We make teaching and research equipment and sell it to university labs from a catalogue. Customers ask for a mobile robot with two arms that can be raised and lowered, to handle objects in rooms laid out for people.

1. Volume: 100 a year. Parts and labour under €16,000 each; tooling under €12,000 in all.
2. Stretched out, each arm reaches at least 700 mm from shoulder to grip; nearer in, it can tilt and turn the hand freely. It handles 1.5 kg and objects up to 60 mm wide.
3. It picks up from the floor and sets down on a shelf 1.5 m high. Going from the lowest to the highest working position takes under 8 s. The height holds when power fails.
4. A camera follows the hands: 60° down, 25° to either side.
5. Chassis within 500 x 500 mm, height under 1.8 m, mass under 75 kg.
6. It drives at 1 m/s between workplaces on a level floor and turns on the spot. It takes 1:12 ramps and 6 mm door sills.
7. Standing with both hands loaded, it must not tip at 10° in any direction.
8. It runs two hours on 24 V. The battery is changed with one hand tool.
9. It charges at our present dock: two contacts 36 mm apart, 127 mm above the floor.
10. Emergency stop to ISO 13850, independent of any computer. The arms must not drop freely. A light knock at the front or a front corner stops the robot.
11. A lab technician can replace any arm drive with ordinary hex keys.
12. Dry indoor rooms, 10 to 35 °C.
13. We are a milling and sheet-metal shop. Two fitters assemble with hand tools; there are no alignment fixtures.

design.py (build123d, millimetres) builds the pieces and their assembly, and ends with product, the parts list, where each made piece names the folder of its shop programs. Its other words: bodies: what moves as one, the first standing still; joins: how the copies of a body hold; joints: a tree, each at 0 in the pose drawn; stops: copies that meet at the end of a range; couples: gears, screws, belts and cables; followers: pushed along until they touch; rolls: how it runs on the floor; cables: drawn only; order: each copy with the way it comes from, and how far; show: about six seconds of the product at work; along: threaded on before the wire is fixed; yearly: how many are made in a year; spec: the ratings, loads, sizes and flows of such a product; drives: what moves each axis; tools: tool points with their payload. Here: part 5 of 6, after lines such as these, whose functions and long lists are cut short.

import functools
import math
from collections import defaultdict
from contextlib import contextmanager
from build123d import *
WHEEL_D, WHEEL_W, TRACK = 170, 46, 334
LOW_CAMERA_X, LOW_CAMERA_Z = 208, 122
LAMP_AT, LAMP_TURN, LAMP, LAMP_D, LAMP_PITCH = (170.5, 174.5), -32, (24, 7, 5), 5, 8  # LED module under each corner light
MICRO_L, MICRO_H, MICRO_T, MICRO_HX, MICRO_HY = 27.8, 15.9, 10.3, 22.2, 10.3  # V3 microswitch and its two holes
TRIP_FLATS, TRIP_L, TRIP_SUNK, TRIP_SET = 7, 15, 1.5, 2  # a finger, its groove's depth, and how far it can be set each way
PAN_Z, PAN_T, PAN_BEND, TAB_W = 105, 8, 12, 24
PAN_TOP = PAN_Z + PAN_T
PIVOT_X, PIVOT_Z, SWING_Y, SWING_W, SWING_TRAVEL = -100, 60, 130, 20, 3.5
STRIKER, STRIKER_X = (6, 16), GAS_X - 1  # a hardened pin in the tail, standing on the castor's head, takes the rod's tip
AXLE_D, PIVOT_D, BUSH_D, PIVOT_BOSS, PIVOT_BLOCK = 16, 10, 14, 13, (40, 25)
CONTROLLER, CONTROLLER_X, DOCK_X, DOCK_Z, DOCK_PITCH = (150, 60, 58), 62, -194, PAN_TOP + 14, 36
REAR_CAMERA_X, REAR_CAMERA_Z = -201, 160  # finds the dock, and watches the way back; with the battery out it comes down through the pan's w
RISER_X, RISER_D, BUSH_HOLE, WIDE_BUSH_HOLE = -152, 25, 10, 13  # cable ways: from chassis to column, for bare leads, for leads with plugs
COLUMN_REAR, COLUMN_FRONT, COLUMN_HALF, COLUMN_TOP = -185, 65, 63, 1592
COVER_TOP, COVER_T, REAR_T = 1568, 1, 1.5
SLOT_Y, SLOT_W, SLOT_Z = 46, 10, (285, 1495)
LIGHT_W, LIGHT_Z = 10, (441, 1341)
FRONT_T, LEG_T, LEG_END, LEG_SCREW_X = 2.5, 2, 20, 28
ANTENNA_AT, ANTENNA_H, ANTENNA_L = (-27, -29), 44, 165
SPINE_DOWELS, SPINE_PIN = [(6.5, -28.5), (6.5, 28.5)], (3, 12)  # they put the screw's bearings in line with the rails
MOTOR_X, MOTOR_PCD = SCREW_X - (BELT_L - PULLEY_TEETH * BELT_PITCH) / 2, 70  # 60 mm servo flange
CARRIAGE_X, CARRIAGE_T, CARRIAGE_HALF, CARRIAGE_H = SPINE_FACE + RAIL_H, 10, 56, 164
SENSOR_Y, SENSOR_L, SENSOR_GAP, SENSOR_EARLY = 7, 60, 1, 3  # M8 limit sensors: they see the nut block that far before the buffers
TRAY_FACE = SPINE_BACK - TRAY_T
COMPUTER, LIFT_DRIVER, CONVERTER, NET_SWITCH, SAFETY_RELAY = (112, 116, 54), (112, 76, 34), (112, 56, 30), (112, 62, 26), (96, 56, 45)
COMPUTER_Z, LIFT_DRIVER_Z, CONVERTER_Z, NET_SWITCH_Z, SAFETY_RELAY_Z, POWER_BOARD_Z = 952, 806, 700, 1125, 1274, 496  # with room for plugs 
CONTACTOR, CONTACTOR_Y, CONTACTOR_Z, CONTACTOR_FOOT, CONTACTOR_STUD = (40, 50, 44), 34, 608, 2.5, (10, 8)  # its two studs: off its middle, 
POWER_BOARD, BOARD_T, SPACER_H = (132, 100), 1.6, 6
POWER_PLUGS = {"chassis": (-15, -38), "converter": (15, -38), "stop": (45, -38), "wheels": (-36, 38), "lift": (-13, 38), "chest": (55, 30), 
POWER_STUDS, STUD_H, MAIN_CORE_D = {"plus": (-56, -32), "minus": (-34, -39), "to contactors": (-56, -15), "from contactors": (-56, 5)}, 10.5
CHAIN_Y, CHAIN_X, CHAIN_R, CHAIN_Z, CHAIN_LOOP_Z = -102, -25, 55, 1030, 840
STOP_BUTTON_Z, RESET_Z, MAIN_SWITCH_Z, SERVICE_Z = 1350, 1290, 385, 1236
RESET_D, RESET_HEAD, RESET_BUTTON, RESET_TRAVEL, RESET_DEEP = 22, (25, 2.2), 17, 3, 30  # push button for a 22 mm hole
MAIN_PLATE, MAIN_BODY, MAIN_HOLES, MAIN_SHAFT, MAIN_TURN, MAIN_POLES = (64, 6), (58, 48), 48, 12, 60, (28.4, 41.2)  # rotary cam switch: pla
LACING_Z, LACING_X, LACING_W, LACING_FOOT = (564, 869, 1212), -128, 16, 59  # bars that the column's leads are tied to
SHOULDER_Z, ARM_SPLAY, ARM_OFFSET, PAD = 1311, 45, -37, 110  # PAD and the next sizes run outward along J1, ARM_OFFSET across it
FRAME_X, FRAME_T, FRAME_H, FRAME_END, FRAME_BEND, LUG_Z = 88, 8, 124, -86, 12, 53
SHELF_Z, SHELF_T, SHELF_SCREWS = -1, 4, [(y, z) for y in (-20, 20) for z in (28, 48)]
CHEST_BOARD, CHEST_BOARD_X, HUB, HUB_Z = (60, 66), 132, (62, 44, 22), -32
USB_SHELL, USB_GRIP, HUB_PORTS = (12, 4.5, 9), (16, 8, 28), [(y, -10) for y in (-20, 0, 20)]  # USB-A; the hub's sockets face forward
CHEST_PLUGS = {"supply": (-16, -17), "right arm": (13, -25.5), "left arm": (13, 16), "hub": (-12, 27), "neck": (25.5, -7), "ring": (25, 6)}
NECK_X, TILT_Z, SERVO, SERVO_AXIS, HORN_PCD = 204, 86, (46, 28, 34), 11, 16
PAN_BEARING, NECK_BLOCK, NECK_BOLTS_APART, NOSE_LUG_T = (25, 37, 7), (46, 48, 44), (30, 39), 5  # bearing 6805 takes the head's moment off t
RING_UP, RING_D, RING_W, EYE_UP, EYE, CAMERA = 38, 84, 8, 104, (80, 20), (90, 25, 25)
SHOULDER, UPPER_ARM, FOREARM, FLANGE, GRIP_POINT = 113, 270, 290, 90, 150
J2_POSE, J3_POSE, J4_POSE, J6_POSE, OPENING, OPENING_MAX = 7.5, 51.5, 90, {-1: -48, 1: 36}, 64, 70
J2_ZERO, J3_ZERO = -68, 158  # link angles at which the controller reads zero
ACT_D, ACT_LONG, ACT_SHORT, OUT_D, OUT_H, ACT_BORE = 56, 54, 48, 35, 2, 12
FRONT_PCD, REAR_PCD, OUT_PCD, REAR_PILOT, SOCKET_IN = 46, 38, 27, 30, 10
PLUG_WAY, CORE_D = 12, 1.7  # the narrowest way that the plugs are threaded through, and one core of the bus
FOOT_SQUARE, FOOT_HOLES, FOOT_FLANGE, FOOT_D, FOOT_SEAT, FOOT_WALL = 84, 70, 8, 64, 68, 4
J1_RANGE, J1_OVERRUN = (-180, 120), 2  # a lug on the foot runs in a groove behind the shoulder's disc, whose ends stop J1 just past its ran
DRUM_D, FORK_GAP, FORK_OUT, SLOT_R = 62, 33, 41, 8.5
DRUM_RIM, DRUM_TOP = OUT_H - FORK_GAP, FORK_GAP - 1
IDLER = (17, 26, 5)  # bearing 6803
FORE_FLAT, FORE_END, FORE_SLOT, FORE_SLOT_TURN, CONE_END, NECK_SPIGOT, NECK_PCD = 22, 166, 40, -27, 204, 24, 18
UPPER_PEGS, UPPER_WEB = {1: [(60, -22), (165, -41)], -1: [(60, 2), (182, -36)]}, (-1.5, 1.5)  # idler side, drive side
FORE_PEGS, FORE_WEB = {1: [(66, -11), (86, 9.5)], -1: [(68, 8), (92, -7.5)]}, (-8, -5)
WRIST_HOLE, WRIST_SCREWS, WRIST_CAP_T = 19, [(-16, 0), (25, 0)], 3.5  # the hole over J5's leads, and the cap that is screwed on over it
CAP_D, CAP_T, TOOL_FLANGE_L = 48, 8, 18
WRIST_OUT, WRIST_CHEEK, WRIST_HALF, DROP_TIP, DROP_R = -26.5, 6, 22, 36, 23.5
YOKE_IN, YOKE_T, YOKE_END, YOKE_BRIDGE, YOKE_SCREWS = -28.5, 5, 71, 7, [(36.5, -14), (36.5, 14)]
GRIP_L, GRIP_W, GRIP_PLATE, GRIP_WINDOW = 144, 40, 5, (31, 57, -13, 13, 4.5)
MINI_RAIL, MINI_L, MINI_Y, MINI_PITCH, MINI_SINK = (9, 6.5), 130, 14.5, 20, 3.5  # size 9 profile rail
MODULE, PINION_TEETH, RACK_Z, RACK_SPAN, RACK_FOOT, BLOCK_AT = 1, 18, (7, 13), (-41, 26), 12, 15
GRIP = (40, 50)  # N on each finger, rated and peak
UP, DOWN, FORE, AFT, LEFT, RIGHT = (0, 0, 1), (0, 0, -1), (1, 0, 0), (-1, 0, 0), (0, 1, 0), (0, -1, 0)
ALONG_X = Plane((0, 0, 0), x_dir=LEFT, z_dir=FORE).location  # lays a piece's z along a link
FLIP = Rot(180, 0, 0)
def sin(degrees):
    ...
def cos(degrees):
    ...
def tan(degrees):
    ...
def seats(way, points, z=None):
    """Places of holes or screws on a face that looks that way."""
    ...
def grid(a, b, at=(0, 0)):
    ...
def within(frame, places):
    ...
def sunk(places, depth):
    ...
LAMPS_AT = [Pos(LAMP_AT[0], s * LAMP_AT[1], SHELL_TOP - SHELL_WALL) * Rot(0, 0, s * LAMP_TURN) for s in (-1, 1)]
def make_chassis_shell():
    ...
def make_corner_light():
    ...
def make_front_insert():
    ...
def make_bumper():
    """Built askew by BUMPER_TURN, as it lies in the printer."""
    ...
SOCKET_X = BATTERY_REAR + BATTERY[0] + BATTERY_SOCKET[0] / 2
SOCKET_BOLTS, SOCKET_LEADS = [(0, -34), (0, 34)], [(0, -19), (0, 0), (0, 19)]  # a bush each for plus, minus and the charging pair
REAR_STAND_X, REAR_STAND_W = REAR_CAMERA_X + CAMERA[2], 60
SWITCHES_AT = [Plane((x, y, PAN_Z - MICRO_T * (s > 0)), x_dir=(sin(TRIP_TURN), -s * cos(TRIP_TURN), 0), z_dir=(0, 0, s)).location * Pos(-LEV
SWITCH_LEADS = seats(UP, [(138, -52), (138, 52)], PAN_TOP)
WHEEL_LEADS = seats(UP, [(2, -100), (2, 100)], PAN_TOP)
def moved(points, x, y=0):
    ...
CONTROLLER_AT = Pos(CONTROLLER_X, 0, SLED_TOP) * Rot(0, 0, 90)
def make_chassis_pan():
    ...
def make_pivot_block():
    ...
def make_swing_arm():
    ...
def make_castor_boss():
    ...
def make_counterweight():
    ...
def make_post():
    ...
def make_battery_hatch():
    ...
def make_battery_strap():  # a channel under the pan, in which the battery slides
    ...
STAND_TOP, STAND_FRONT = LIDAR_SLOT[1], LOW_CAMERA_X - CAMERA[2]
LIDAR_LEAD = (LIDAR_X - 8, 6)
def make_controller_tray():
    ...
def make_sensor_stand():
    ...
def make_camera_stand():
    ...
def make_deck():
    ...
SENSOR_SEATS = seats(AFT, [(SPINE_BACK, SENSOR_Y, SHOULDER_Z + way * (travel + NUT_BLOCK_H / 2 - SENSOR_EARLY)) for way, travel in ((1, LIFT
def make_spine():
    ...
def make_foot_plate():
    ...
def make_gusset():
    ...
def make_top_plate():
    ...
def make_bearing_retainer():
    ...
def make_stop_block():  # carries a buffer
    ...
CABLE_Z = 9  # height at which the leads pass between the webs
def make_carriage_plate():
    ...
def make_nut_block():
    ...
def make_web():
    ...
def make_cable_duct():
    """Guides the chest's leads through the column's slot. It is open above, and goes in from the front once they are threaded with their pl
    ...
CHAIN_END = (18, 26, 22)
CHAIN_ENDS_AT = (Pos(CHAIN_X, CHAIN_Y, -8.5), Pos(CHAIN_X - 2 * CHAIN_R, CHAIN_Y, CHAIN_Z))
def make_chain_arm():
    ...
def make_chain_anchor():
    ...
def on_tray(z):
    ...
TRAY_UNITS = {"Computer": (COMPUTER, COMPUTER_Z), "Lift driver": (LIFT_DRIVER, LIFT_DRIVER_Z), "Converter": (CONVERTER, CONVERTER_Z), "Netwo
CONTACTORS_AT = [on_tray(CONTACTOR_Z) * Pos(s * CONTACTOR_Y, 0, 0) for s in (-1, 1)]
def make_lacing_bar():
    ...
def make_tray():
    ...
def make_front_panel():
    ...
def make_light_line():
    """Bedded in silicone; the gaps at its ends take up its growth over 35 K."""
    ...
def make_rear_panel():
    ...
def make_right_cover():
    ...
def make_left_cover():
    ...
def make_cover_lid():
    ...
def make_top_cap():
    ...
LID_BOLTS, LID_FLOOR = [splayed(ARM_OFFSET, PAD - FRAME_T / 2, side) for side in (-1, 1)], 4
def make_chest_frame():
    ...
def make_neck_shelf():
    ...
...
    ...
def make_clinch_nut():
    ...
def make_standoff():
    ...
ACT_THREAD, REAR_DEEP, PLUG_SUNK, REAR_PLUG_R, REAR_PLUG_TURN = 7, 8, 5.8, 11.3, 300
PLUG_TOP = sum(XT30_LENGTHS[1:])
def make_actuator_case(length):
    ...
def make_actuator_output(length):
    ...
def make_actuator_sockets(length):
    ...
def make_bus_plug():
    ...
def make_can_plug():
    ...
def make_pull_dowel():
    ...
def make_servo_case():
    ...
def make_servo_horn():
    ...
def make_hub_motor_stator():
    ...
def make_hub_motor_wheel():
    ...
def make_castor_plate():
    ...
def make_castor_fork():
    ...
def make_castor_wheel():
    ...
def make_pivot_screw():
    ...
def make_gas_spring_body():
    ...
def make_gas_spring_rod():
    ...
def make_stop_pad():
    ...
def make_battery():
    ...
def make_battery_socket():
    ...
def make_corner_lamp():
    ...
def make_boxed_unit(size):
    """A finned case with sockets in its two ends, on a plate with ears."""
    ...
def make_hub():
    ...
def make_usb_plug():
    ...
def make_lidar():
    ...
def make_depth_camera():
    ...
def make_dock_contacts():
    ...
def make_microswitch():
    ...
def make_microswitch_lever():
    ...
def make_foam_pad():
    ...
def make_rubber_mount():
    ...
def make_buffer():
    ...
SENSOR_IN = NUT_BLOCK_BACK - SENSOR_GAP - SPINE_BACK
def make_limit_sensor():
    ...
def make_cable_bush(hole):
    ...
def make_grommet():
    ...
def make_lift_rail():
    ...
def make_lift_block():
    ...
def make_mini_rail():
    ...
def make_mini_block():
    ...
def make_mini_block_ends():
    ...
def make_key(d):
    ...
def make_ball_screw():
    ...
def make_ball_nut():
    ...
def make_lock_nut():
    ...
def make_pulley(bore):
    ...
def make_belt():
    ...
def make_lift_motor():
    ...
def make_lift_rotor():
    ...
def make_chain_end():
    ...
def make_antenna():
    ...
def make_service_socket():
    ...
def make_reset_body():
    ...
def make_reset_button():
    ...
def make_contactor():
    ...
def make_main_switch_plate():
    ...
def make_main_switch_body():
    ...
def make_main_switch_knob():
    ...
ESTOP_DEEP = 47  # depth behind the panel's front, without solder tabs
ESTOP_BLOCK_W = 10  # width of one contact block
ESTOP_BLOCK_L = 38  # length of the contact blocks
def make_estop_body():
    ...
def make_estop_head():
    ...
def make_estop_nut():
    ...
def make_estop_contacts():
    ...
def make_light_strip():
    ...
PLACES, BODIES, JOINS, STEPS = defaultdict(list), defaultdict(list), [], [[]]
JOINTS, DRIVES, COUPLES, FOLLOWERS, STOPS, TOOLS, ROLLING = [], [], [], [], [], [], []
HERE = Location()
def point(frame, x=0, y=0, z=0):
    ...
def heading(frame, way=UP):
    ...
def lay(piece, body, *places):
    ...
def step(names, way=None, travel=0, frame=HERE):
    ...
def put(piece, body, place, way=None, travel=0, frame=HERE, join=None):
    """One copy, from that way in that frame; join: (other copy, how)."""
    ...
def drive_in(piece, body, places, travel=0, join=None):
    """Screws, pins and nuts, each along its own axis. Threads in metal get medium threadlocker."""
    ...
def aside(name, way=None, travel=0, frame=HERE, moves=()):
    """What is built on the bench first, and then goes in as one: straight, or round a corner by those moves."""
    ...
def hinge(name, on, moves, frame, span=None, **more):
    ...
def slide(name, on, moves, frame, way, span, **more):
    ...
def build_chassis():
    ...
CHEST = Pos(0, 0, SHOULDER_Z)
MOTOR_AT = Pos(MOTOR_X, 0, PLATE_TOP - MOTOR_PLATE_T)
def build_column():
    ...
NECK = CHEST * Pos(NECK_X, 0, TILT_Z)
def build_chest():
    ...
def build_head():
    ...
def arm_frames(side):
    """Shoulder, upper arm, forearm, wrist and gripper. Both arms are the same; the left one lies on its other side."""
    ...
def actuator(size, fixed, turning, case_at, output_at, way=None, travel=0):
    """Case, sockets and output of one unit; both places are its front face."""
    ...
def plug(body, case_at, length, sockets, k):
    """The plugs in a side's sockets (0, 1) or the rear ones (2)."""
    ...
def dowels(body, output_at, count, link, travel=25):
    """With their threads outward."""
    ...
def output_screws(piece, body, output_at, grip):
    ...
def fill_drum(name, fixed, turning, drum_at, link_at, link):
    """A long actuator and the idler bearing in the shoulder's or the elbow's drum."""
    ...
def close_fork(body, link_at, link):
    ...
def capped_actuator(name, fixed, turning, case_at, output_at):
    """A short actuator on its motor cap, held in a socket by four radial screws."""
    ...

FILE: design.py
def build_gripper(name, grip):
    body, pinion_body = f"{name} gripper", f"{name} pinion"
    turn = math.degrees(OPENING / 2 / PITCH_R)
    pinion_at = grip * Rot(0, 0, 90 - turn)
    unit = capped_actuator(body, body, pinion_body, grip, pinion_at)
    frame = put("Gripper frame", body, grip, UP, 30, grip)
    drive_in("Countersunk screw M3x10", body, within(grip, seats(UP, FRONT_BOLTS, GRIP_PLATE)))
    put("Pinion hub", pinion_body, pinion_at * Pos(0, 0, OUT_H), UP, 30, grip)
    output_screws("Countersunk screw M3x10", pinion_body, pinion_at, HUB_T)
    pinion = put("Pinion", pinion_body, pinion_at * Pos(0, 0, OUT_H + HUB_T), UP, 20, grip)
    put("Washer M3", pinion_body, pinion_at * Pos(0, 0, OUT_H + HUB_T + PINION_W), UP, 20, grip)
    drive_in("Cap screw M3x6", pinion_body, [pinion_at * Pos(0, 0, OUT_H + HUB_T + PINION_W + 0.8)])
    jaws = [(f"{name} finger {k + 1}", grip * Rot(0, 0, 180 * k) * Pos(OPENING / 2, 0, 0)) for k in range(2)]
    racks = [put("Rack", finger, at, UP, 30, grip) for finger, at in jaws]
    for x, y in BED_DOWELS:
        put("Dowel 3x12", body, grip * Pos(x, y, MINI_SEAT - SPINE_PIN[1] - 0.5), UP, 20, grip, (frame, "press"))
    put("Rail bed", body, grip, UP, 20, grip)
    drive_in("Countersunk screw M3x12", body, within(grip, seats(UP, BED_BOLTS, MINI_SEAT)))
    for y in (-MINI_Y, MINI_Y):
        blocks = [(finger, grip * Pos(s * (OPENING / 2 + BLOCK_AT), y, MINI_SEAT)) for (finger, _), s in zip(jaws, (1, -1))]
        rail = lay("Finger rail", body, grip * Pos(0, y, MINI_SEAT))
        riders = {copy: heading(grip, (-s * OPENING / 2, 0, 0)) for (finger, at), s in zip(blocks, (1, -1)) for piece in ("Finger block", "Finger block ends") for copy in lay(piece, finger, at)}
        step(rail + list(riders), UP, 20, grip)
        screws = within(grip, seats(UP, moved(MINI_BOLTS, 0, y), MINI_SEAT + MINI_RAIL[1] - MINI_SINK))
        drive_in("Cap screw M3x8", body, screws[2:-2])
        drive_in("Cap screw M3x8", body, screws[:2] + screws[-2:])
        STEPS[-1][-1]["aside"] = riders  # the blocks are run to the middle for the outer screws
    pads, travel = [], [-OPENING / 2, (OPENING_MAX - OPENING) / 2]
    for (finger, at), rack in zip(jaws, racks):
        put("Slider", finger, at, UP, 20, grip)
        drive_in("Button screw M3x5", finger, within(at, seats(UP, SLIDER_BOLTS, FINGER_Z - SLIDER_SINKS[0])))
        drive_in("Cap screw M2.5x20", finger, within(at, seats(UP, RACK_BOLTS, FINGER_Z - SLIDER_SINKS[1])))
        tip = put("Finger", finger, at, UP, 20, grip)
        drive_in("Cap screw M3x6", finger, within(at, seats(UP, FINGER_BOLTS, FINGER_Z + 2.5)), 50)
        pads.append(put("Finger pad", finger, at, UP, 70, grip, (tip, "glue")))
        slide(finger, body, finger, at * Pos(BLOCK_AT, 0, MINI_SEAT), FORE, travel)
        COUPLES.append({"follows": finger, "drive": body, "ratio": math.radians(PITCH_R), "between": [rack, pinion]})
        STOPS.append({"joint": finger, "at": travel[1], "between": [rack, frame]})
    STOPS.extend({"joint": finger, "at": travel[0], "between": pads} for finger, _ in jaws)
    hinge(body, body, pinion_body, grip * FLIP, [round(math.degrees(t / PITCH_R), 2) for t in travel])
    DRIVES.append({"joint": body, "by": unit[::2], "rated": 2 * GRIP[0] * PITCH_R / 1000, "peak": 2 * GRIP[1] * PITCH_R / 1000, "speed": 360})
    # 1.5 kg is held without limit with the hand hanging within 0.3 m of J1 and J2. With the hand level the wrist holds 0.6 kg, and stretched level J2 is over its rating even empty:
    # there the drivers give their peak for some seconds, then their thermal model has the arm drawn in.
    TOOLS.append({"on": frame, "at": point(grip, z=GRIP_POINT - TOOL_FLANGE_L - ACT_SHORT), "payload_kg": 1.5})

def build_arm(side, name):
    shoulder, upper, fore, wrist, tool = arm_frames(side)
    links = ["carriage"] + [f"{name} {link}" for link in ("shoulder", "upper arm", "forearm", "wrist", "hand", "gripper")]
    j1_at = shoulder * J1_AT
    foot_at = j1_at * Pos(0, 0, -FOOT_SEAT)
    with aside(f"{name} foot", UP, 110, j1_at):
        put("Arm foot", "carriage", foot_at)
        j1 = actuator("Large", "carriage", links[1], j1_at, j1_at, DOWN, 80)
        drive_in("Countersunk screw M3x10", "carriage", within(j1_at, seats(UP, FRONT_BOLTS, FOOT_WALL)))
        plug("carriage", j1_at, ACT_LONG, j1[1], 1)
    drive_in("Cap screw M5x16", "carriage", within(foot_at, seats(UP, grid(FOOT_HOLES, FOOT_HOLES), FOOT_FLANGE)))
    put(f"{name.title()} chest panel", "carriage", CHEST * Rot(0, 0, side * ARM_SPLAY), UP, 60, j1_at)
    drive_in("Button screw M3x10", "carriage", within(CHEST, panel_seats(side)))
    link = put("Shoulder", links[1], shoulder, FORE, 30, shoulder)
    drive_in("Split bush", links[1], [shoulder * Pos(SHOULDER_FLOOR, 0, 0) * ALONG_X], 80, (link, "press"))
    dowels(links[1], j1_at, 2, link, 80)
    drive_in("Cap screw M3x12", links[1], within(j1_at, seats(UP, OUT_BOLTS, SHOULDER + SHOULDER_FLOOR - FOOT_SEAT)), 80)
    j2 = fill_drum(f"{name} J2", links[1], links[2], shoulder, upper, link)
    link = put("Upper arm", links[2], upper, FORE, 70, upper)
    close_fork(links[2], upper, link)
    j3 = fill_drum(f"{name} J3", links[2], links[3], upper * ELBOW_AT, fore, link)
    for piece, way in (("Upper drive cover", DOWN), ("Upper idler cover", UP)):
        put(piece, links[2], upper, way, 60, upper)
        drive_in("Cap screw M3x6", links[2], within(upper, cover_screws(UPPER_PEGS, UPPER_WEB, way[2])), 60)
    link = put("Forearm", links[3], fore, FORE, 70, fore)
    close_fork(links[3], fore, link)
    for piece, way in (("Forearm drive cover", DOWN), ("Forearm idler cover", UP)):
        put(piece, links[3], fore, way, 60, fore)
        drive_in("Cap screw M3x6", links[3], within(fore, cover_screws(FORE_PEGS, FORE_WEB, way[2])), 60)
    cone_at = fore * Pos(FORE_END, 0, 0) * ALONG_X
    put("Wrist cone", links[3], cone_at, FORE, 20, fore)
    drive_in("Cap screw M3x12", links[3], within(fore, sunk(NECK_SEATS, 4 - CONE_FLOOR)), 45)
    j4_out = wrist * J4_OUT_AT * Pos(0, 0, -OUT_H)
    j4 = capped_actuator(f"{name} J4", links[3], links[4], cone_at * Pos(0, 0, CONE_L + ACT_SHORT), j4_out)
    link = put("Wrist bracket", links[4], wrist, FORE, 20, wrist)
    dowels(links[4], j4_out, 1, link)
    output_screws("Button screw M3x10", links[4], j4_out, 5)
    j5_at = wrist * Pos(0, 0, WRIST_OUT + OUT_H) * FLIP
    with aside(f"{name} J5 actuator", FORE, 80, wrist):
        j5 = actuator("Small", links[4], links[5], j5_at, j5_at)
        plug(links[4], j5_at, ACT_SHORT, j5[1], 0)
    drive_in("Countersunk screw M3x12", links[4], within(wrist, seats(UP, REAR_BOLTS, WRIST_TOP)))
    put("Wrist cap", links[4], wrist * Pos(0, 0, WRIST_TOP), UP, 20, wrist)
    drive_in("Countersunk screw M3x8", links[4], within(wrist, seats(UP, WRIST_SCREWS, WRIST_TOP + WRIST_CAP_T)))
    j6_at, j6_out = wrist * J6_AT, tool * Pos(0, 0, -OUT_H)
    with aside(f"{name} hand", DOWN, 70, wrist):
        link = put("Wrist yoke", links[5], wrist)
        j6 = actuator("Small", links[5], links[6], j6_at, j6_out, UP, 50)
        drive_in("Cap screw M3x12", links[5], within(j6_at, seats(DOWN, REAR_BOLTS, -ACT_SHORT - YOKE_BRIDGE)))
        plug(links[5], j6_at, ACT_SHORT, j6[1], 0)
    dowels(links[5], j5_at, 1, link)
    output_screws("Countersunk screw M3x12", links[5], j5_at, WRIST_OUT - YOKE_OUT)
    put("Yoke cover", links[5], wrist * Pos(0, 0, YOKE_OUT), DOWN, 20, wrist)
    drive_in("Countersunk screw M3x10", links[5], within(wrist, seats(DOWN, YOKE_SCREWS, YOKE_OUT - YOKE_COVER_T)))
    link = put("Tool flange", links[6], tool, UP, 20, tool)
    dowels(links[6], j6_out, 1, link)
    output_screws("Cap screw M3x10", links[6], j6_out, FLANGE_FLOOR - 5)
    j2_now, j3_now = J2_ZERO - J2_POSE, J3_ZERO - J3_POSE
    axes = [
        (j1_at, j1, list(J1_RANGE)), (upper * FLIP, j2, [-170 - j2_now, 10 - j2_now]), (fore * FLIP, j3, [-5 - j3_now, 180 - j3_now]),
        (j4_out, j4, [-172 - J4_POSE, 172 - J4_POSE]), (wrist, j5, [-105, 105]), (tool, j6, [-172 - J6_POSE[side], 172 - J6_POSE[side]])]
    for k, (frame, unit, span) in enumerate(axes):
        hinge(f"{name} J{k + 1}", links[k], links[k + 1], frame, span)
        DRIVES.append({"joint": f"{name} J{k + 1}", "by": unit[::2], **({"rated": 12, "peak": 28, "speed": 180} if k < 3 else {"rated": 3, "peak": 7, "speed": 360})})
    build_gripper(name, tool * Pos(0, 0, TOOL_FLANGE_L + ACT_SHORT))


build_chassis()
build_column()
build_chest()
build_head()
build_arm(-1, "right")
build_arm(1, "left")
put("Chest top", "carriage", CHEST * Rot(0, 0, -ARM_SPLAY), UP, 60)
drive_in("Cap screw M3x10", "carriage", within(CHEST, seats(UP, LID_BOLTS, FRAME_H / 2 + LID_FLOOR)), 50)


# ================================================================ cables
# 24 V: battery with its 60 A fuse (charged from the dock contacts) -> battery socket -> main switch, its three poles in parallel on plus -> power board; 44 A with every drive at its rating.
#   This path and the contactors' loop are single cores of 10 mm2 with ring lugs, on studs of 85 A: each part of it bears the battery fuse's 60 A for good.
#   Fuse F1 7.5 A -> chassis controller's computer -> lidar, front and rear camera (5 V), two corner lamps (12 V), two bumper switches (normally closed).
#   Fuse F2 7.5 A -> converter, 12 V 10 A -> computer (5 A), network switch, light strip.
#   Fuse F3 4 A -> safety relay: one contact of the stop button on each channel, the reset button, and both contactors' mirror contacts in its feedback loop.
#   Two contactors in series, 80 A -> the drives' rail:
#     Fuse F4 30 A -> changeover relay K2, 2.5 mm2 -> energy chain -> chest board -> a 15 A blade fuse and a CAN channel for each arm (10 A rated, 24 A for a second, 1 mm2): J1 -> J2 -> J3 -> J4 -> J5 -> J6 -> gripper,
#       each actuator with its own driver and encoders, and without a brake; a 3 A fuse -> pan servo -> tilt servo; and a 12 V 3 A rail -> hub, ring board.
#     Fuse F5 30 A, 2.5 mm2 -> the chassis controller's two drivers -> hub motors with their encoders (9 A rated together, 15 A peak each).
#     Fuse F6 20 A, 2.5 mm2 -> lift driver (6 A rated, 17 A at the lift's peak) -> lift motor, spring brake (closes without power), encoder, two limit sensors.
# Stop of arms and neck, category 0: an instant contact of the safety relay drops K2 within 50 ms, with no computer or bus in the way. K2 cuts their supply and lays it across 0.22 ohm,
#   so the motors brake themselves through their drivers' diodes and the arms sink instead of falling. It also drops when main switch, battery, F3 or F4 open.
# Stop of wheels and lift, category 1: a second instant contact tells chassis controller, lift driver and computer. The wheels ramp down and the lift's brake closes.
#   After 3 s the delayed contacts drop both contactors, whatever K2 and the computers do; the wheel drivers then short their motors' windings.
# Start: only by the reset button, only if both contactors have opened, and the computer enables no drive if the hub outlived the stop. The third instant contact charges the drives' rail
#   through a 0.5 A resettable fuse and 4.7 ohm, 5 W: a short on the rail trips the fuse within a second. Only the wheel and lift drivers idle on the rail then (6 W: 20.6 V from a battery at 22).
#   At 18 V relay K1 feeds the delayed contacts, and these the contactors' coils; a contactor's auxiliary contact then lets K2 close.
# Data: computer -> antenna; -> CAN -> lift driver; -> network switch -> chassis controller, service socket; -> USB through the chain -> hub -> head camera, chest board.
CABLES = []


def on(body, *corners, frame=HERE, r=0):
    return [(body, (frame * Pos(*corner)).position, r) for corner in corners]


def wire(d, corners, finish="black rubber"):
    """A cable from the first corner to the last, bent round the others by their radius, or by three diameters."""
    ways = [(b - a).normalized() for (_, a, _), (_, b, _) in zip(corners, corners[1:])]
    through = [(*corners[0][:2], ways[0])]
    for (body, corner, r), before, after in zip(corners[1:], ways, ways[1:]):
        reach = (r or 3 * d) * tan(before.get_angle(after) / 2)
        through += [(body, corner - before * reach, before), (body, corner + after * reach, after)]
    through.append((*corners[-1][:2], ways[-1]))
    through = [p for p, q in zip(through, [None] + through) if not q or (p[1] - q[1]).length > 0.05]
    CABLES.append({"d": d, "finish": finish, "through": [[body, [round(v, 2) for v in at], [round(v, 4) for v in way]] for body, at, way in through]})


def port(frame, size, end, k, out=0):
    """Socket k (-1, 0, 1) in one end (-1, 1) of a boxed unit, or that far before it."""
    return tuple((frame * Pos(k * size[0] / 4, end * (size[1] / 2 - 2 + out), size[2] / 2 - 1)).position)


def tray_port(piece, end, k, x):
    """From a unit on the tray, past the length of a plug, out to the cable run at x."""
    size, z = TRAY_UNITS[piece]
    corner = port(on_tray(z), size, end, k, 40 if piece in ("Computer", "Network switch") else 22)
    return [port(on_tray(z), size, end, k), corner, (x, *corner[1:])]


def power_port(name, x):
    at = tuple((on_tray(POWER_BOARD_Z) * Pos(*(POWER_PLUGS | POWER_STUDS)[name], SPACER_H + BOARD_T + STUD_H * (name in POWER_STUDS))).position)
    return [at, (x, *at[1:])]


LANE_X = LACING_X + 3.5


def lane(y, *heights):
    """A lead's run along the lacing bars."""
    return [(LANE_X, y, z) for z in heights]


def wire_chassis():
    def controller(k, out):
        return [port(CONTROLLER_AT, CONTROLLER, 1, k, out), port(CONTROLLER_AT, CONTROLLER, 1, k)]

    def pole(side, depth, out):
        return (COLUMN_REAR + REAR_T + depth, side * (MAIN_BODY[0] / 2 + out), MAIN_SWITCH_Z + side * MAIN_BODY[0] / 4)

    plus, minus, (charge_x, charge_y) = moved(SOCKET_LEADS, SOCKET_X)
    front, rear, level_z, over, (near, far) = CONTROLLER_X + CONTROLLER[1] / 2, CONTROLLER_X - CONTROLLER[1] / 2, PAN_TOP + 11, PAN_TOP + 42, MAIN_POLES

    def from_battery(start, y):
        return [(*start, PAN_Z), (*start, PAN_TOP + 22), (RISER_X - 6, y, PAN_TOP + 22), (RISER_X - 6, y, 266)]

    wire(MAIN_CORE_D, on("chassis", *from_battery(plus, -3.5), (*pole(-1, near, 34)[:2], 322), pole(-1, near, 34), pole(-1, near, -3)), finish="red rubber")
    wire(MAIN_CORE_D, on("chassis", pole(1, far, -3), pole(1, far, 34), *power_port("plus", -118)[::-1]), finish="red rubber")
    stud_at, before = power_port("minus", -108)
    wire(MAIN_CORE_D, on("chassis", *from_battery(minus, 3.5), (*before[:2], 340), before, stud_at))
    wire(5, on("chassis", (DOCK_X, 30, DOCK_Z), (DOCK_X, 46, DOCK_Z), (-100, 46, DOCK_Z), (-40, charge_y, DOCK_Z + 4), (charge_x, charge_y, DOCK_Z + 4), (charge_x, charge_y, PAN_Z)))
    risers = (
        (6, power_port("wheels", LANE_X), (1.5, 6.8), controller(0, 60)), (4, power_port("chassis", LANE_X), (5, -5), controller(-1, 60)),
        (3, tray_port("Safety relay", -1, 0, LANE_X), (0, -7.5), [(rear - 50, -56, over), (rear, -56, over)]), (5, tray_port("Network switch", 1, 0, LANE_X), (7, 1.5), controller(1, 60)))
    for d, start, (x, y), end in risers:
        wire(d, on("chassis", *start, *lane(start[-1][1], 345), (RISER_X + x, y, 300), (RISER_X + x, y, over), (-100, end[0][1], over), *end))
    for side, name, switch, hole, way, lamp in zip((-1, 1), ("right", "left"), SWITCHES_AT, SWITCH_LEADS, WHEEL_LEADS, LAMPS_AT):
        x, y, _ = way.position
        wire(5, on("chassis", (rear, side * 66, DOCK_Z + 6), (x, side * 66, DOCK_Z + 6), (x, y, DOCK_Z + 6)) + on(f"{name} swing arm", (x, y, WHEEL_D / 2), (x, side * (SWING_Y - SWING_W / 2), WHEEL_D / 2)))
        tabs = ([(MICRO_L / 2 + out, y, MICRO_T / 2) for out, y in ((8, 4.5), (15, 4.5), (15, -16))], [(-9, -MICRO_H / 2 - out, MICRO_T / 2) for out in (8, 20)])
        for tab, apart in zip(tabs, (-1.3, 1.3)):
            x, y = hole.position.X, hole.position.Y + side * apart
            wire(2, on("chassis", *tab, frame=switch) + on("chassis", (x, y, PAN_Z - 8), (x, y, level_z), (front, y, level_z)))
        wire(2, on("chassis", (0, 0, -LAMP[2]), (0, 0, -22), frame=lamp) + on("chassis", (116, side * 150, over + 11), (108, side * 68, over + 11), (front, side * 68, over + 11)))
    wire(3, on("chassis", (*LIDAR_LEAD, STAND_TOP), (*LIDAR_LEAD, level_z), (LIDAR_LEAD[0], 30, level_z), (front, 30, level_z)))
    wire(4, on("chassis", (STAND_FRONT, -40, LOW_CAMERA_Z), (front, -40, LOW_CAMERA_Z)))
    wire(4, on("chassis", (REAR_STAND_X, -40, REAR_CAMERA_Z), (rear, -40, REAR_CAMERA_Z)))


def wire_stop():
    x, reach, relay = COLUMN_REAR + ESTOP_DEEP - 8, ESTOP_BLOCK_L / 2 - 6, on_tray(SAFETY_RELAY_Z)
    for side in (-1, 1):  # a channel through each of the button's contacts
        y, (u, v, z) = side * ESTOP_BLOCK_W / 2, port(relay, SAFETY_RELAY, 1, -side)
        wire(2, on("chassis", (u, v - side * 2, z), (u, v - side * 2, z + 12), (x, y, z + 12), (x, y, STOP_BUTTON_Z - reach)))
        wire(2, on("chassis", (u, v + side * 2, z), (u, v + side * 2, STOP_BUTTON_Z + 34), (x, y, STOP_BUTTON_Z + 34), (x, y, STOP_BUTTON_Z + reach)))
    u, v, z = port(relay, SAFETY_RELAY, 1, 0)
    wire(2.5, on("chassis", (u, v, z), (u, v, z + 16), (-125, v, z + 16), (-125, v, RESET_Z), (COLUMN_REAR + RESET_DEEP, v, RESET_Z)))
    wire(5, on("chassis", *power_port("stop", LANE_X), *lane(-48, 560, 1190), *tray_port("Safety relay", -1, 1, LANE_X)[::-1]))
    wire(2.5, on("chassis", *power_port("arm stop", -114), *lane(-36, 590, 1190), *[(a, b - 4, c) for a, b, c in tray_port("Safety relay", -1, 1, LANE_X)[::-1]]))
    for at, y in zip(CONTACTORS_AT, (30, -30)):  # coil, mirror contact and auxiliary contact
        start = on("chassis", *[(0, CONTACTOR[1] / 2 + out, 20) for out in (0, 12)], frame=at)
        wire(3, start + on("chassis", *lane(y, CONTACTOR_Z + CONTACTOR[1] / 2 + 12, 1190), *[(a, b + y / 12, c) for a, b, c in tray_port("Safety relay", -1, -1, LANE_X)[::-1]]))
    for piece, y in (("Lift driver", 62), ("Computer", -62)):  # their stop inputs
        (width, _, _), z = TRAY_UNITS[piece]
        side, face = math.copysign(1, y), TRAY_FACE - 22
        wire(2, on("chassis", (face, side * SAFETY_RELAY[0] / 2, SAFETY_RELAY_Z), (face, side * 66, SAFETY_RELAY_Z), (-100, y, SAFETY_RELAY_Z - 30), (-100, y, z + 30), (face, side * 68, z), (face, side * width / 2, z)))
    apart, high = CONTACTOR_STUD
    x = TRAY_FACE - CONTACTOR[2] - high / 2
    wire(MAIN_CORE_D, on("chassis", *[(x, s * (CONTACTOR_Y - apart - 4.5), CONTACTOR_Z) for s in (-1, 1)]), finish="red rubber")
    for side, name in ((-1, "to contactors"), (1, "from contactors")):
        y = side * (CONTACTOR_Y + apart)
        wire(MAIN_CORE_D, on("chassis", (x, y, CONTACTOR_Z - 4.5), (x, y, LACING_Z[0] - 8), *power_port(name, x)[::-1]), finish="red rubber")


def wire_column():
    def patch(d, a, b):
        wire(d, on("chassis", *a, *b[::-1]))

    patch(5, power_port("converter", -118), tray_port("Converter", -1, 0, -118))
    patch(6, power_port("lift", -119), tray_port("Lift driver", -1, 0, -119))
    patch(4, tray_port("Converter", 1, 1, -115), tray_port("Computer", -1, 1, -115))
    patch(3, tray_port("Converter", 1, 0, -112) + lane(-18, 790, 1100), tray_port("Network switch", 1, 1, -112))
    for d, k, out, *units in ((3, 0, 14, "Lift driver", "Computer"), (4, 1, 30, "Computer", "Network switch")):
        patch(d, *[[port(on_tray(z), size, end, k, far) for far in (0, out)] for (size, z), end in zip(map(TRAY_UNITS.get, units), (1, -1))])
    wire(5, on("chassis", *tray_port("Network switch", 1, -1, -108), (-108, 0, SERVICE_Z), (COLUMN_REAR + 30, 0, SERVICE_Z)))
    motor = (MOTOR_X - 42, MOTOR_AT.position.Z - 90)
    for d, k, y, z in ((6, -1, 48, 8), (5, 1, -42, -8)):  # power with brake, and encoder
        start = tray_port("Lift driver", 1, k, -118)
        wire(d, on("chassis", *start, *lane(y, start[-1][2] + 60, 1240), (-164, 1.2 * y, 1380), (-164, y / 8, motor[1] + z), (motor[0], y / 8, motor[1] + z)))
    for seat, end in zip(SENSOR_SEATS, (1, -1)):
        tail, x, face, z = tuple((seat * Pos(0, 0, SENSOR_L - SENSOR_IN)).position), -96, TRAY_FACE - 14, LIFT_DRIVER_Z + end * 14
        wire(3, on("chassis", tail, (x, *tail[1:]), (x, 63, tail[2]), (x, 63, z), (face, 76, z), (face, LIFT_DRIVER[0] / 2, z)))
    channel, over = COLUMN_FRONT - FRONT_T - 2.5, COVER_TOP + 12
    wire(2.5, on("chassis", (channel, 0, LIGHT_Z[1]), (channel, 0, over), (30, 24, over), (-142, 24, over), (-142, 24, 1400), *lane(38, 1240, 720), *tray_port("Converter", -1, -1, -116)[::-1]))
    wire(2.5, on("chassis", (*ANTENNA_AT, COLUMN_TOP - 10), (*ANTENNA_AT, COLUMN_TOP - 20), (-146, -24, COLUMN_TOP - 20), (-146, -24, 1400), *lane(-20, 1240, 1100), *tray_port("Computer", 1, 0, -112)[::-1]))


def chest_port(name, rise):
    x, y = CHEST_PLUGS[name]
    return [(CHEST_BOARD_X + x, y, SHELF_Z + SPACER_H + BOARD_T + z) for z in (0, rise)]


def wire_chest():
    fixed_x, low, moving_z = CHAIN_X - 2 * CHAIN_R, CHAIN_LOOP_Z - CHAIN_R, CHAIN_ENDS_AT[0].position.Z

    def chain(y):
        loop = on("chassis", (fixed_x, CHAIN_Y + y, low), (CHAIN_X, CHAIN_Y + y, low), r=CHAIN_R)
        return on("chassis", (fixed_x, CHAIN_Y + y, CHAIN_Z - CHAIN_END[2] / 2)) + loop + on("carriage", (CHAIN_X, CHAIN_Y + y, moving_z - CHAIN_END[2] / 2), frame=CHEST)

    def through_chain(d, start, y, z, end):
        over, run = CHAIN_Z + 66 - 3 * y, (fixed_x - 4 + 1.5 * y, start[-1][1])
        rise = lane(run[1], LACING_Z[1] + 30) + [(*run, CHAIN_Z - 20)] if start[-1][2] < LACING_Z[1] else []
        lead_in = on("chassis", *start, *rise, (*run, over), (fixed_x, CHAIN_Y + y, over))
        wire(d, lead_in + chain(y) + on("carriage", (CHAIN_X, CHAIN_Y + y, 29 + z), (8, -60, z), (CARRIAGE_X, -SLOT_Y, z), *end, frame=CHEST))

    wire(18, chain(0), "black plastic")  # the energy chain
    supply = chest_port("supply", 49)[::-1]
    through_chain(6, power_port("chest", LANE_X), -2.5, CABLE_Z + 3.5, [(118, -SLOT_Y, CABLE_Z + 3.5), (118, -SLOT_Y - 15, supply[0][2]), *supply])
    ahead = FRAME_X + HUB[2] + USB_GRIP[2]
    usb, camera = ([(ahead + out, y, HUB_Z + z) for out in (0, 15)] for y, z in HUB_PORTS[:2])
    through_chain(4, tray_port("Computer", 1, -1, -116), 3, CABLE_Z - 3.5, [(122, -SLOT_Y, CABLE_Z - 3.5), (usb[1][0], -SLOT_Y, usb[1][2]), *usb[::-1]])
    link, board = [(FRAME_X + HUB[2] + out, HUB_PORTS[-1][0], HUB_Z + 8) for out in (-5, 16)], chest_port("hub", 28)[::-1]
    wire(4, on("carriage", *link, (link[1][0], 48, link[1][2]), (board[0][0], 52, board[0][2]), *board, frame=CHEST))
    servo_end, servo_z = NECK_X + SERVO_AXIS - SERVO[0], SHELF_Z + SERVO[2] - 8
    wire(2.5, on("carriage", *chest_port("neck", servo_z - SHELF_Z - SPACER_H - BOARD_T), (servo_end, CHEST_PLUGS["neck"][1], servo_z), frame=CHEST))
    wire(2.5, on("carriage", (servo_end + 6, -SERVO[1] / 2, servo_z), (servo_end + 6, -30, servo_z), frame=CHEST) + on("neck", (-4, -30, -29), (-4, -SERVO[2] / 2, -29), frame=NECK))
    face = NECK * FACE_AT
    camera += [(158, -46, -26), (160, -40, 52), (NECK_X - 27, -2, 52)]
    for d, y, start, end in (
            (4, -2, camera, on("head", (-41, EYE_UP + 2, CAMERA_BACK - 24), (-41, EYE_UP + 2, CAMERA_BACK), frame=face)),
            (2.5, 2.6, [*chest_port("ring", 40), (NECK_X - 27, 2.6, SHELF_Z + SPACER_H + BOARD_T + 40)], on("head", (0, RING_UP + RING_PLUG, -40), (0, RING_UP + RING_PLUG, -RING_BOARD_IN - BOARD_T), frame=face))):
        wire(d, on("carriage", *start, frame=CHEST) + on("neck", (-27, y, 14), frame=NECK) + on("head", (-1, y, 14), (-1, y, 110), frame=NECK) + end)


# The bus has no sheath: two fine-stranded cores and a CAN pair lie loose side by side, so a turning joint winds them round each other instead of shearing them.
# They leave each actuator's rear recess in a service turn (angle, radius, depth), which opens and closes with the joint, and are next held at the following plug.
SERVICE_TURN = [(10, 14, 5), (95, 12.5, 5), (150, 12.5, 5), (185, 12.5, 5), (235, 12.5, 5), (360, 3.5, 5)]


def cores(corners):
    ways = [(b - a).normalized() for (_, a, _), (_, b, _) in zip(corners, corners[1:])]
    for k in range(3):
        beside, laid = Plane((0, 0, 0), z_dir=ways[0]).x_dir.rotate(Axis((0, 0, 0), ways[0]), 120 * k) * (0.6 * CORE_D), []
        for (body, corner, r), before, after in zip(corners, ways[:1] + ways, ways + ways[-1:]):
            shift = beside - before * (beside.dot(before + after) / before.dot(before + after))
            laid.append((body, corner + shift, r))
            beside = shift - after * shift.dot(after)
        wire(CORE_D, laid, ("red rubber", "black rubber", "white plastic")[k])


def wire_arm(side, name):
    """Each unit passes the bus on from its rear recess, through its own hollow shaft or the stub axle behind it."""
    shoulder, upper, fore, wrist, tool = arm_frames(side)
    links = ["carriage"] + [f"{name} {link}" for link in ("shoulder", "upper arm", "forearm", "wrist", "hand", "gripper")]
    boot, socket_z = ACT_D / 2 - PLUG_SUNK + PLUG_TOP, DRUM_SEAT - SOCKET_IN
    beside_boot, boot_deep = boot - 0.8, REAR_DEEP + 3 - PLUG_TOP

    def coil(body, case_at, length, turns):
        return on(body, *[(r * cos(a), r * sin(a), deep - length) for a, r, deep in turns], frame=case_at)

    def through_shaft(k, case_at, length):
        return coil(links[k], case_at, length, SERVICE_TURN + [(75, 3.4, 20)]) + coil(links[k + 1], case_at, length, [(185, 3.4, length - 16), (0, 0, length - 4)])

    def over_stub(k, drum_at, link_at):
        return coil(links[k], drum_at * Pos(0, 0, DRUM_RIM) * FLIP, ACT_LONG, SERVICE_TURN) + on(links[k + 1], (0, 0, FORK_OUT + 2.3), frame=link_at)

    j1_at, j1_socket, j4_at = shoulder * J1_AT, SOCKET_IN - ACT_LONG, fore * Pos(CONE_END + ACT_SHORT, 0, 0) * ALONG_X
    start = chest_port(f"{name} arm", 26)
    cores(on("carriage", *start, (start[1][0] - 10, side * 56, start[1][2]), frame=CHEST) + on("carriage", (boot + 22, 0, j1_socket), (boot, 0, j1_socket), frame=j1_at))
    cores(through_shaft(0, j1_at, ACT_LONG) + on(links[1], (-beside_boot - 0.5, 0, 0), (-beside_boot - 0.5, 0, socket_z - 2.2), frame=shoulder))
    cores(over_stub(1, shoulder, upper) + on(links[2], (44, -4, FORK_OUT + 2.3), (130, -22, 14), (192, -30, 13), frame=upper) + on(links[2], (-56, 0, socket_z), (-boot, 0, socket_z), frame=upper * ELBOW_AT))
    cores(over_stub(2, upper * ELBOW_AT, fore) + on(links[3], (22, 0, FORK_OUT + 2.3), (42, 0, FORK_OUT + 0.2), (56, 0, FORK_OUT - 3.8), (102, 0, 0), (FORE_END + 14, 0, 0), frame=fore) + coil(links[3], j4_at, ACT_SHORT, [(REAR_PLUG_TURN, REAR_PLUG_R - 1, boot_deep)]))
    cores(through_shaft(3, j4_at, ACT_SHORT) + on(links[4], (-beside_boot - 0.5, 0, 0), (-beside_boot - 0.5, 0, WRIST_SEAT - SOCKET_IN - 2.2), frame=wrist))
    cores(through_shaft(4, wrist * Pos(0, 0, WRIST_OUT + OUT_H) * FLIP, ACT_SHORT) + on(links[5], (0, 0, YOKE_OUT + 0.1), (J6_REAR + 2, 0, YOKE_OUT + 0.1), (J6_REAR + SOCKET_IN, 0, -boot), frame=wrist))
    slack = [(0, 0, -14), (110, 11, -4), (185, 11, -3), (250, 10.5, -2), (REAR_PLUG_TURN, REAR_PLUG_R - 1, boot_deep)]  # in the motor cap, to plug the gripper in with
    cores(through_shaft(5, wrist * J6_AT, ACT_SHORT) + coil(links[6], tool * Pos(0, 0, TOOL_FLANGE_L + ACT_SHORT), ACT_SHORT, slack))


wire_chassis()
wire_stop()
wire_column()
wire_chest()
wire_arm(-1, "right")
wire_arm(1, "left")


def copies(piece, shape):
    return [place * shape for place in PLACES[piece]]


if __name__ == "__main__":
    assembly = Compound(children=[
        *copies("Chassis pan", make_chassis_pan()),  # Chassis pan
        *copies("Pivot block", make_pivot_block()),  # Pivot block
        *copies("Swing arm", make_swing_arm()),  # Swing arm
        *copies("Castor boss", make_castor_boss()),  # Castor boss
        *copies("Counterweight", make_counterweight()),  # Counterweight
        *copies("Battery hatch", make_battery_hatch()),  # Battery hatch
        *copies("Battery strap", make_battery_strap()),  # Battery strap
        *copies("Sensor stand", make_sensor_stand()),  # Sensor stand
        *copies("Controller tray", make_controller_tray()),  # Controller tray
        *copies("Camera stand", make_camera_stand()),  # Camera stand
        *copies("Post", make_post()),  # Post
        *copies("Chassis shell", make_chassis_shell()),  # Chassis shell
        *copies("Front insert", make_front_insert()),  # Front insert
        *copies("Corner light", make_corner_light()),  # Corner light
        *copies("Bumper", make_bumper()),  # Bumper
        *copies("Deck", make_deck()),  # Deck
        *copies("Spine", make_spine()),  # Spine
        *copies("Gusset", make_gusset()),  # Gusset
        *copies("Foot plate", make_foot_plate()),  # Foot plate
        *copies("Top plate", make_top_plate()),  # Top plate
        *copies("Bearing retainer", make_bearing_retainer()),  # Bearing retainer
        *copies("Stop block", make_stop_block()),  # Stop block
        *copies("Carriage plate", make_carriage_plate()),  # Carriage plate
        *copies("Nut block", make_nut_block()),  # Nut block
        *copies("Web", make_web()),  # Web
        *copies("Cable duct", make_cable_duct()),  # Cable duct
        *copies("Lacing bar", make_lacing_bar()),  # Lacing bar
        *copies("Chain arm", make_chain_arm()),  # Chain arm
        *copies("Chain anchor", make_chain_anchor()),  # Chain anchor
        *copies("Tray", make_tray()),  # Tray
        *copies("Power board", make_power_board()),  # Power board
        *copies("Front panel", make_front_panel()),  # Front panel
        *copies("Light line", make_light_line()),  # Light line
        *copies("Rear panel", make_rear_panel()),  # Rear panel
        *copies("Right cover", make_right_cover()),  # Right cover
        *copies("Left cover", make_left_cover()),  # Left cover
        *copies("Cover lid", make_cover_lid()),  # Cover lid
        *copies("Top cap", make_top_cap()),  # Top cap
        *copies("Chest frame", make_chest_frame()),  # Chest frame

        *copies("Neck shelf", make_neck_shelf()),  # Neck shelf
        *copies("Chest board", make_chest_board()),  # Chest board
        *copies("Chest bottom", make_chest_bottom()),  # Chest bottom
        *copies("Chest end", make_chest_end()),  # Chest end
        *copies("Chest nose", make_chest_nose()),  # Chest nose
        *copies("Chest top", make_chest_top()),  # Chest top
        *copies("Right chest panel", make_right_chest_panel()),  # Right chest panel
        *copies("Left chest panel", make_left_chest_panel()),  # Left chest panel
        *copies("Neck block", make_neck_block()),  # Neck block
        *copies("Neck cradle", make_neck_cradle()),  # Neck cradle
        *copies("Neck fork", make_neck_fork()),  # Neck fork
        *copies("Head back", make_head_back()),  # Head back
        *copies("Head hood", make_head_hood()),  # Head hood
        *copies("Head face", make_head_face()),  # Head face
        *copies("Light ring", make_light_ring()),  # Light ring
        *copies("Ring board", make_ring_board()),  # Ring board
        *copies("Camera plate", make_camera_plate()),  # Camera plate
        *copies("Arm foot", make_arm_foot()),  # Arm foot
        *copies("Shoulder", make_shoulder()),  # Shoulder
        *copies("Upper arm", make_upper_arm()),  # Upper arm
        *copies("Upper idler cover", make_upper_idler_cover()),  # Upper idler cover
        *copies("Upper drive cover", make_upper_drive_cover()),  # Upper drive cover
        *copies("Forearm", make_forearm()),  # Forearm
        *copies("Forearm idler cover", make_fore_idler_cover()),  # Forearm idler cover
        *copies("Forearm drive cover", make_fore_drive_cover()),  # Forearm drive cover
        *copies("Stub axle", make_stub_axle()),  # Stub axle
        *copies("Wrist cone", make_wrist_cone()),  # Wrist cone
        *copies("Motor cap", make_motor_cap()),  # Motor cap
        *copies("Wrist bracket", make_wrist_bracket()),  # Wrist bracket
        *copies("Wrist cap", make_wrist_cap()),  # Wrist cap
        *copies("Wrist yoke", make_wrist_yoke()),  # Wrist yoke
        *copies("Yoke cover", make_yoke_cover()),  # Yoke cover
        *copies("Tool flange", make_tool_flange()),  # Tool flange
        *copies("Gripper frame", make_gripper_frame()),  # Gripper frame
        *copies("Rail bed", make_rail_bed()),  # Rail bed
        *copies("Pinion hub", make_pinion_hub()),  # Pinion hub
        *copies("Pinion", make_pinion()),  # Pinion
        *copies("Rack", make_rack()),  # Rack
        *copies("Slider", make_slider()),  # Slider
        *copies("Finger", make_finger()),  # Finger
        *copies("Finger pad", make_finger_pad()),  # Finger pad
        *copies("Large actuator case", make_actuator_case(ACT_LONG)),  # Large actuator case
        *copies("Large actuator sockets", make_actuator_sockets(ACT_LONG)),  # Large actuator sockets
        *copies("Large actuator output", make_actuator_output(ACT_LONG)),  # Large actuator output
        *copies("Small actuator case", make_actuator_case(ACT_SHORT)),  # Small actuator case
        *copies("Small actuator sockets", make_actuator_sockets(ACT_SHORT)),  # Small actuator sockets
        *copies("Small actuator output", make_actuator_output(ACT_SHORT)),  # Small actuator output
        *copies("Bus plug", make_bus_plug()),  # Bus plug
        *copies("CAN plug", make_can_plug()),  # CAN plug
        *copies("Washer M3", make_ring(9, 3.2, 0.8)),  # Washer M3
        *copies("Foam pad", make_foam_pad()),  # Foam pad
        *copies("Servo case", make_servo_case()),  # Servo case
        *copies("Servo horn", make_servo_horn()),  # Servo horn
        *copies("Hub motor stator", make_hub_motor_stator()),  # Hub motor stator
        *copies("Hub motor wheel", make_hub_motor_wheel()),  # Hub motor wheel
        *copies("Castor plate", make_castor_plate()),  # Castor plate
        *copies("Castor fork", make_castor_fork()),  # Castor fork
        *copies("Castor wheel", make_castor_wheel()),  # Castor wheel
        *copies("Pivot bush", make_ring(BUSH_D, PIVOT_D, PIVOT_BLOCK[1])),  # Pivot bush
        *copies("Pivot screw", make_pivot_screw()),  # Pivot screw
        *copies("Gas spring body", make_gas_spring_body()),  # Gas spring body
        *copies("Gas spring rod", make_gas_spring_rod()),  # Gas spring rod
        *copies("Striker", make_dowel(*STRIKER)),  # Striker
        *copies("Stop pad", make_stop_pad()),  # Stop pad
        *copies("Battery", make_battery()),  # Battery
        *copies("Battery socket", make_battery_socket()),  # Battery socket
        *copies("Corner lamp", make_corner_lamp()),  # Corner lamp
        *copies("Chassis controller", make_boxed_unit(CONTROLLER)),  # Chassis controller
        *copies("Lidar", make_lidar()),  # Lidar
        *copies("Depth camera", make_depth_camera()),  # Depth camera
        *copies("Dock contacts", make_dock_contacts()),  # Dock contacts
        *copies("Bumper switch", make_microswitch()),  # Bumper switch
        *copies("Bumper switch lever", make_microswitch_lever()),  # Bumper switch lever
        *copies("Bumper finger", make_nut(TRIP_FLATS, 4, TRIP_L)),  # Bumper finger
        *copies("Rubber mount", make_rubber_mount()),  # Rubber mount
        *copies("Split bush", make_cable_bush(WIDE_BUSH_HOLE)),  # Split bush
        *copies("Cable bush", make_cable_bush(BUSH_HOLE)),  # Cable bush
        *copies("Grommet", make_grommet()),  # Grommet
        *copies("Lift rail", make_lift_rail()),  # Lift rail
        *copies("Lift block", make_lift_block()),  # Lift block
        *copies("Ball screw", make_ball_screw()),  # Ball screw
        *copies("Ball nut", make_ball_nut()),  # Ball nut
        *copies("Lock nut", make_lock_nut()),  # Lock nut
        *copies("Bearing 6000 outer ring", make_outer_ring(10, 26, 8)),  # Bearing 6000 outer ring
        *copies("Bearing 6000 inner ring", make_inner_ring(10, 26, 8)),  # Bearing 6000 inner ring
        *copies("Bearing 7001 outer ring", make_outer_ring(12, 28, 8)),  # Bearing 7001 outer ring
        *copies("Bearing 7001 inner ring", make_inner_ring(12, 28, 8)),  # Bearing 7001 inner ring
        *copies("Bearing 6803 outer ring", make_outer_ring(*IDLER)),  # Bearing 6803 outer ring
        *copies("Bearing 6803 inner ring", make_inner_ring(*IDLER)),  # Bearing 6803 inner ring
        *copies("Bearing 6805 outer ring", make_outer_ring(*PAN_BEARING)),  # Bearing 6805 outer ring
        *copies("Bearing 6805 inner ring", make_inner_ring(*PAN_BEARING)),  # Bearing 6805 inner ring
        *copies("Lift motor", make_lift_motor()),  # Lift motor
        *copies("Lift rotor", make_lift_rotor()),  # Lift rotor
        *copies("Screw pulley", make_pulley(10)),  # Screw pulley
        *copies("Motor pulley", make_pulley(14)),  # Motor pulley
        *copies("Belt", make_belt()),  # Belt
        *copies("Key 3x3x16", make_key(10)),  # Key 3x3x16
        *copies("Key 5x5x16", make_key(14)),  # Key 5x5x16
        *copies("Buffer", make_buffer()),  # Buffer
        *copies("Limit sensor", make_limit_sensor()),  # Limit sensor
        *copies("Sensor nut", make_nut(13, 8, 4)),  # Sensor nut
        *copies("Computer", make_boxed_unit(COMPUTER)),  # Computer
        *copies("Lift driver", make_boxed_unit(LIFT_DRIVER)),  # Lift driver
        *copies("Converter", make_boxed_unit(CONVERTER)),  # Converter
        *copies("Network switch", make_boxed_unit(NET_SWITCH)),  # Network switch
        *copies("Safety relay", make_boxed_unit(SAFETY_RELAY)),  # Safety relay
        *copies("Contactor", make_contactor()),  # Contactor
        *copies("Hub", make_hub()),  # Hub
        *copies("USB plug", make_usb_plug()),  # USB plug
        *copies("Standoff", make_standoff()),  # Standoff
        *copies("Chain end", make_chain_end()),  # Chain end
        *copies("Light strip", make_light_strip()),  # Light strip
        *copies("Clinch nut", make_clinch_nut()),  # Clinch nut
        *copies("Stop button body", make_estop_body()),  # Stop button body
        *copies("Stop button head", make_estop_head()),  # Stop button head
        *copies("Stop button nut", make_estop_nut()),  # Stop button nut
        *copies("Stop button contacts", make_estop_contacts()),  # Stop button contacts
        *copies("Reset button body", make_reset_body()),  # Reset button body
        *copies("Reset button", make_reset_button()),  # Reset button
        *copies("Reset button nut", make_nut(25, RESET_D, 3)),  # Reset button nut
        *copies("Main switch plate", make_main_switch_plate()),  # Main switch plate
        *copies("Main switch body", make_main_switch_body()),  # Main switch body
        *copies("Main switch knob", make_main_switch_knob()),  # Main switch knob
        *copies("Service socket", make_service_socket()),  # Service socket
        *copies("Panel nut", make_nut(27, 22, 5)),  # Panel nut
        *copies("Antenna", make_antenna()),  # Antenna
        *copies("Antenna nut", make_nut(10, 6, 3.2)),  # Antenna nut
        *copies("Finger rail", make_mini_rail()),  # Finger rail
        *copies("Finger block", make_mini_block()),  # Finger block
        *copies("Finger block ends", make_mini_block_ends()),  # Finger block ends
        *copies("Button screw M3x5", make_screw("ISO7380", 3, 5)),  # Button screw M3x5
        *copies("Button screw M3x6", make_screw("ISO7380", 3, 6)),  # Button screw M3x6
        *copies("Button screw M3x8", make_screw("ISO7380", 3, 8)),  # Button screw M3x8
        *copies("Button screw M3x10", make_screw("ISO7380", 3, 10)),  # Button screw M3x10
        *copies("Button screw M4x8", make_screw("ISO7380", 4, 8)),  # Button screw M4x8
        *copies("Button screw M4x10", make_screw("ISO7380", 4, 10)),  # Button screw M4x10
        *copies("Button screw M4x12", make_screw("ISO7380", 4, 12)),  # Button screw M4x12
        *copies("Button screw M4x16", make_screw("ISO7380", 4, 16)),  # Button screw M4x16
        *copies("Cap screw M2x6", make_screw("ISO4762", 2, 6)),  # Cap screw M2x6
        *copies("Cap screw M2x16", make_screw("ISO4762", 2, 16)),  # Cap screw M2x16
        *copies("Cap screw M2.5x8", make_screw("ISO4762", 2.5, 8)),  # Cap screw M2.5x8
        *copies("Cap screw M2.5x20", make_screw("ISO4762", 2.5, 20)),  # Cap screw M2.5x20
        *copies("Cap screw M3x5", make_screw("ISO4762", 3, 5)),  # Cap screw M3x5
        *copies("Cap screw M3x6", make_screw("ISO4762", 3, 6)),  # Cap screw M3x6
        *copies("Cap screw M3x8", make_screw("ISO4762", 3, 8)),  # Cap screw M3x8
        *copies("Cap screw M3x10", make_screw("ISO4762", 3, 10)),  # Cap screw M3x10
        *copies("Cap screw M3x12", make_screw("ISO4762", 3, 12)),  # Cap screw M3x12
        *copies("Cap screw M3x16", make_screw("ISO4762", 3, 16)),  # Cap screw M3x16
        *copies("Cap screw M4x8", make_screw("ISO4762", 4, 8)),  # Cap screw M4x8
        *copies("Cap screw M4x10", make_screw("ISO4762", 4, 10)),  # Cap screw M4x10
        *copies("Cap screw M4x12", make_screw("ISO4762", 4, 12)),  # Cap screw M4x12
        *copies("Cap screw M4x16", make_screw("ISO4762", 4, 16)),  # Cap screw M4x16
        *copies("Cap screw M4x45", make_screw("ISO4762", 4, 45)),  # Cap screw M4x45
        *copies("Cap screw M5x12", make_screw("ISO4762", 5, 12)),  # Cap screw M5x12
        *copies("Cap screw M5x16", make_screw("ISO4762", 5, 16)),  # Cap screw M5x16
        *copies("Cap screw M5x20", make_screw("ISO4762", 5, 20)),  # Cap screw M5x20
        *copies("Cap screw M6x20", make_screw("ISO4762", 6, 20)),  # Cap screw M6x20
        *copies("Cap screw M6x30", make_screw("ISO4762", 6, 30)),  # Cap screw M6x30
        *copies("Cap screw M6x70", make_screw("ISO4762", 6, 70)),  # Cap screw M6x70
        *copies("Countersunk screw M3x8", make_screw("ISO10642", 3, 8)),  # Countersunk screw M3x8
        *copies("Countersunk screw M3x10", make_screw("ISO10642", 3, 10)),  # Countersunk screw M3x10
        *copies("Countersunk screw M3x12", make_screw("ISO10642", 3, 12)),  # Countersunk screw M3x12
        *copies("Countersunk screw M4x16", make_screw("ISO10642", 4, 16)),  # Countersunk screw M4x16
        *copies("Countersunk screw M6x20", make_screw("ISO10642", 6, 20)),  # Countersunk screw M6x20
        *copies("Countersunk screw M8x20", make_screw("ISO10642", 8, 20)),  # Countersunk screw M8x20
        *copies("Dowel 3x12", make_dowel(*SPINE_PIN)),  # Dowel 3x12
        *copies("Dowel 4x10", make_pull_dowel()),  # Dowel 4x10
        *copies("Dowel 6x16", make_dowel(6, 16)),  # Dowel 6x16
        *copies("Set screw M4x6", make_screw("ISO4026", 4, 6)),  # Set screw M4x6
        *copies("Set screw M6x12", make_screw("ISO4026", 6, 12)),  # Set screw M6x12
        *copies("Tapping screw 2.9x9.5", make_tapping_screw(9.5)),  # Tapping screw 2.9x9.5
        *copies("Tapping screw 2.9x13", make_tapping_screw(13)),  # Tapping screw 2.9x13
    ])

MILLED, STRONG, EXTRUDED, SHEET, STEEL = "aluminium 6061-T6", "aluminium 7075-T6", "aluminium 6063-T6", "aluminium 5052-H32", "mild steel S235"
WHITE, BLACK, GREY, DARK, GLOW = "#f2f2f2 paint", "#222223 paint", "#3c3c3e paint", "#333335 anodised", "#45e6e0 plastic"
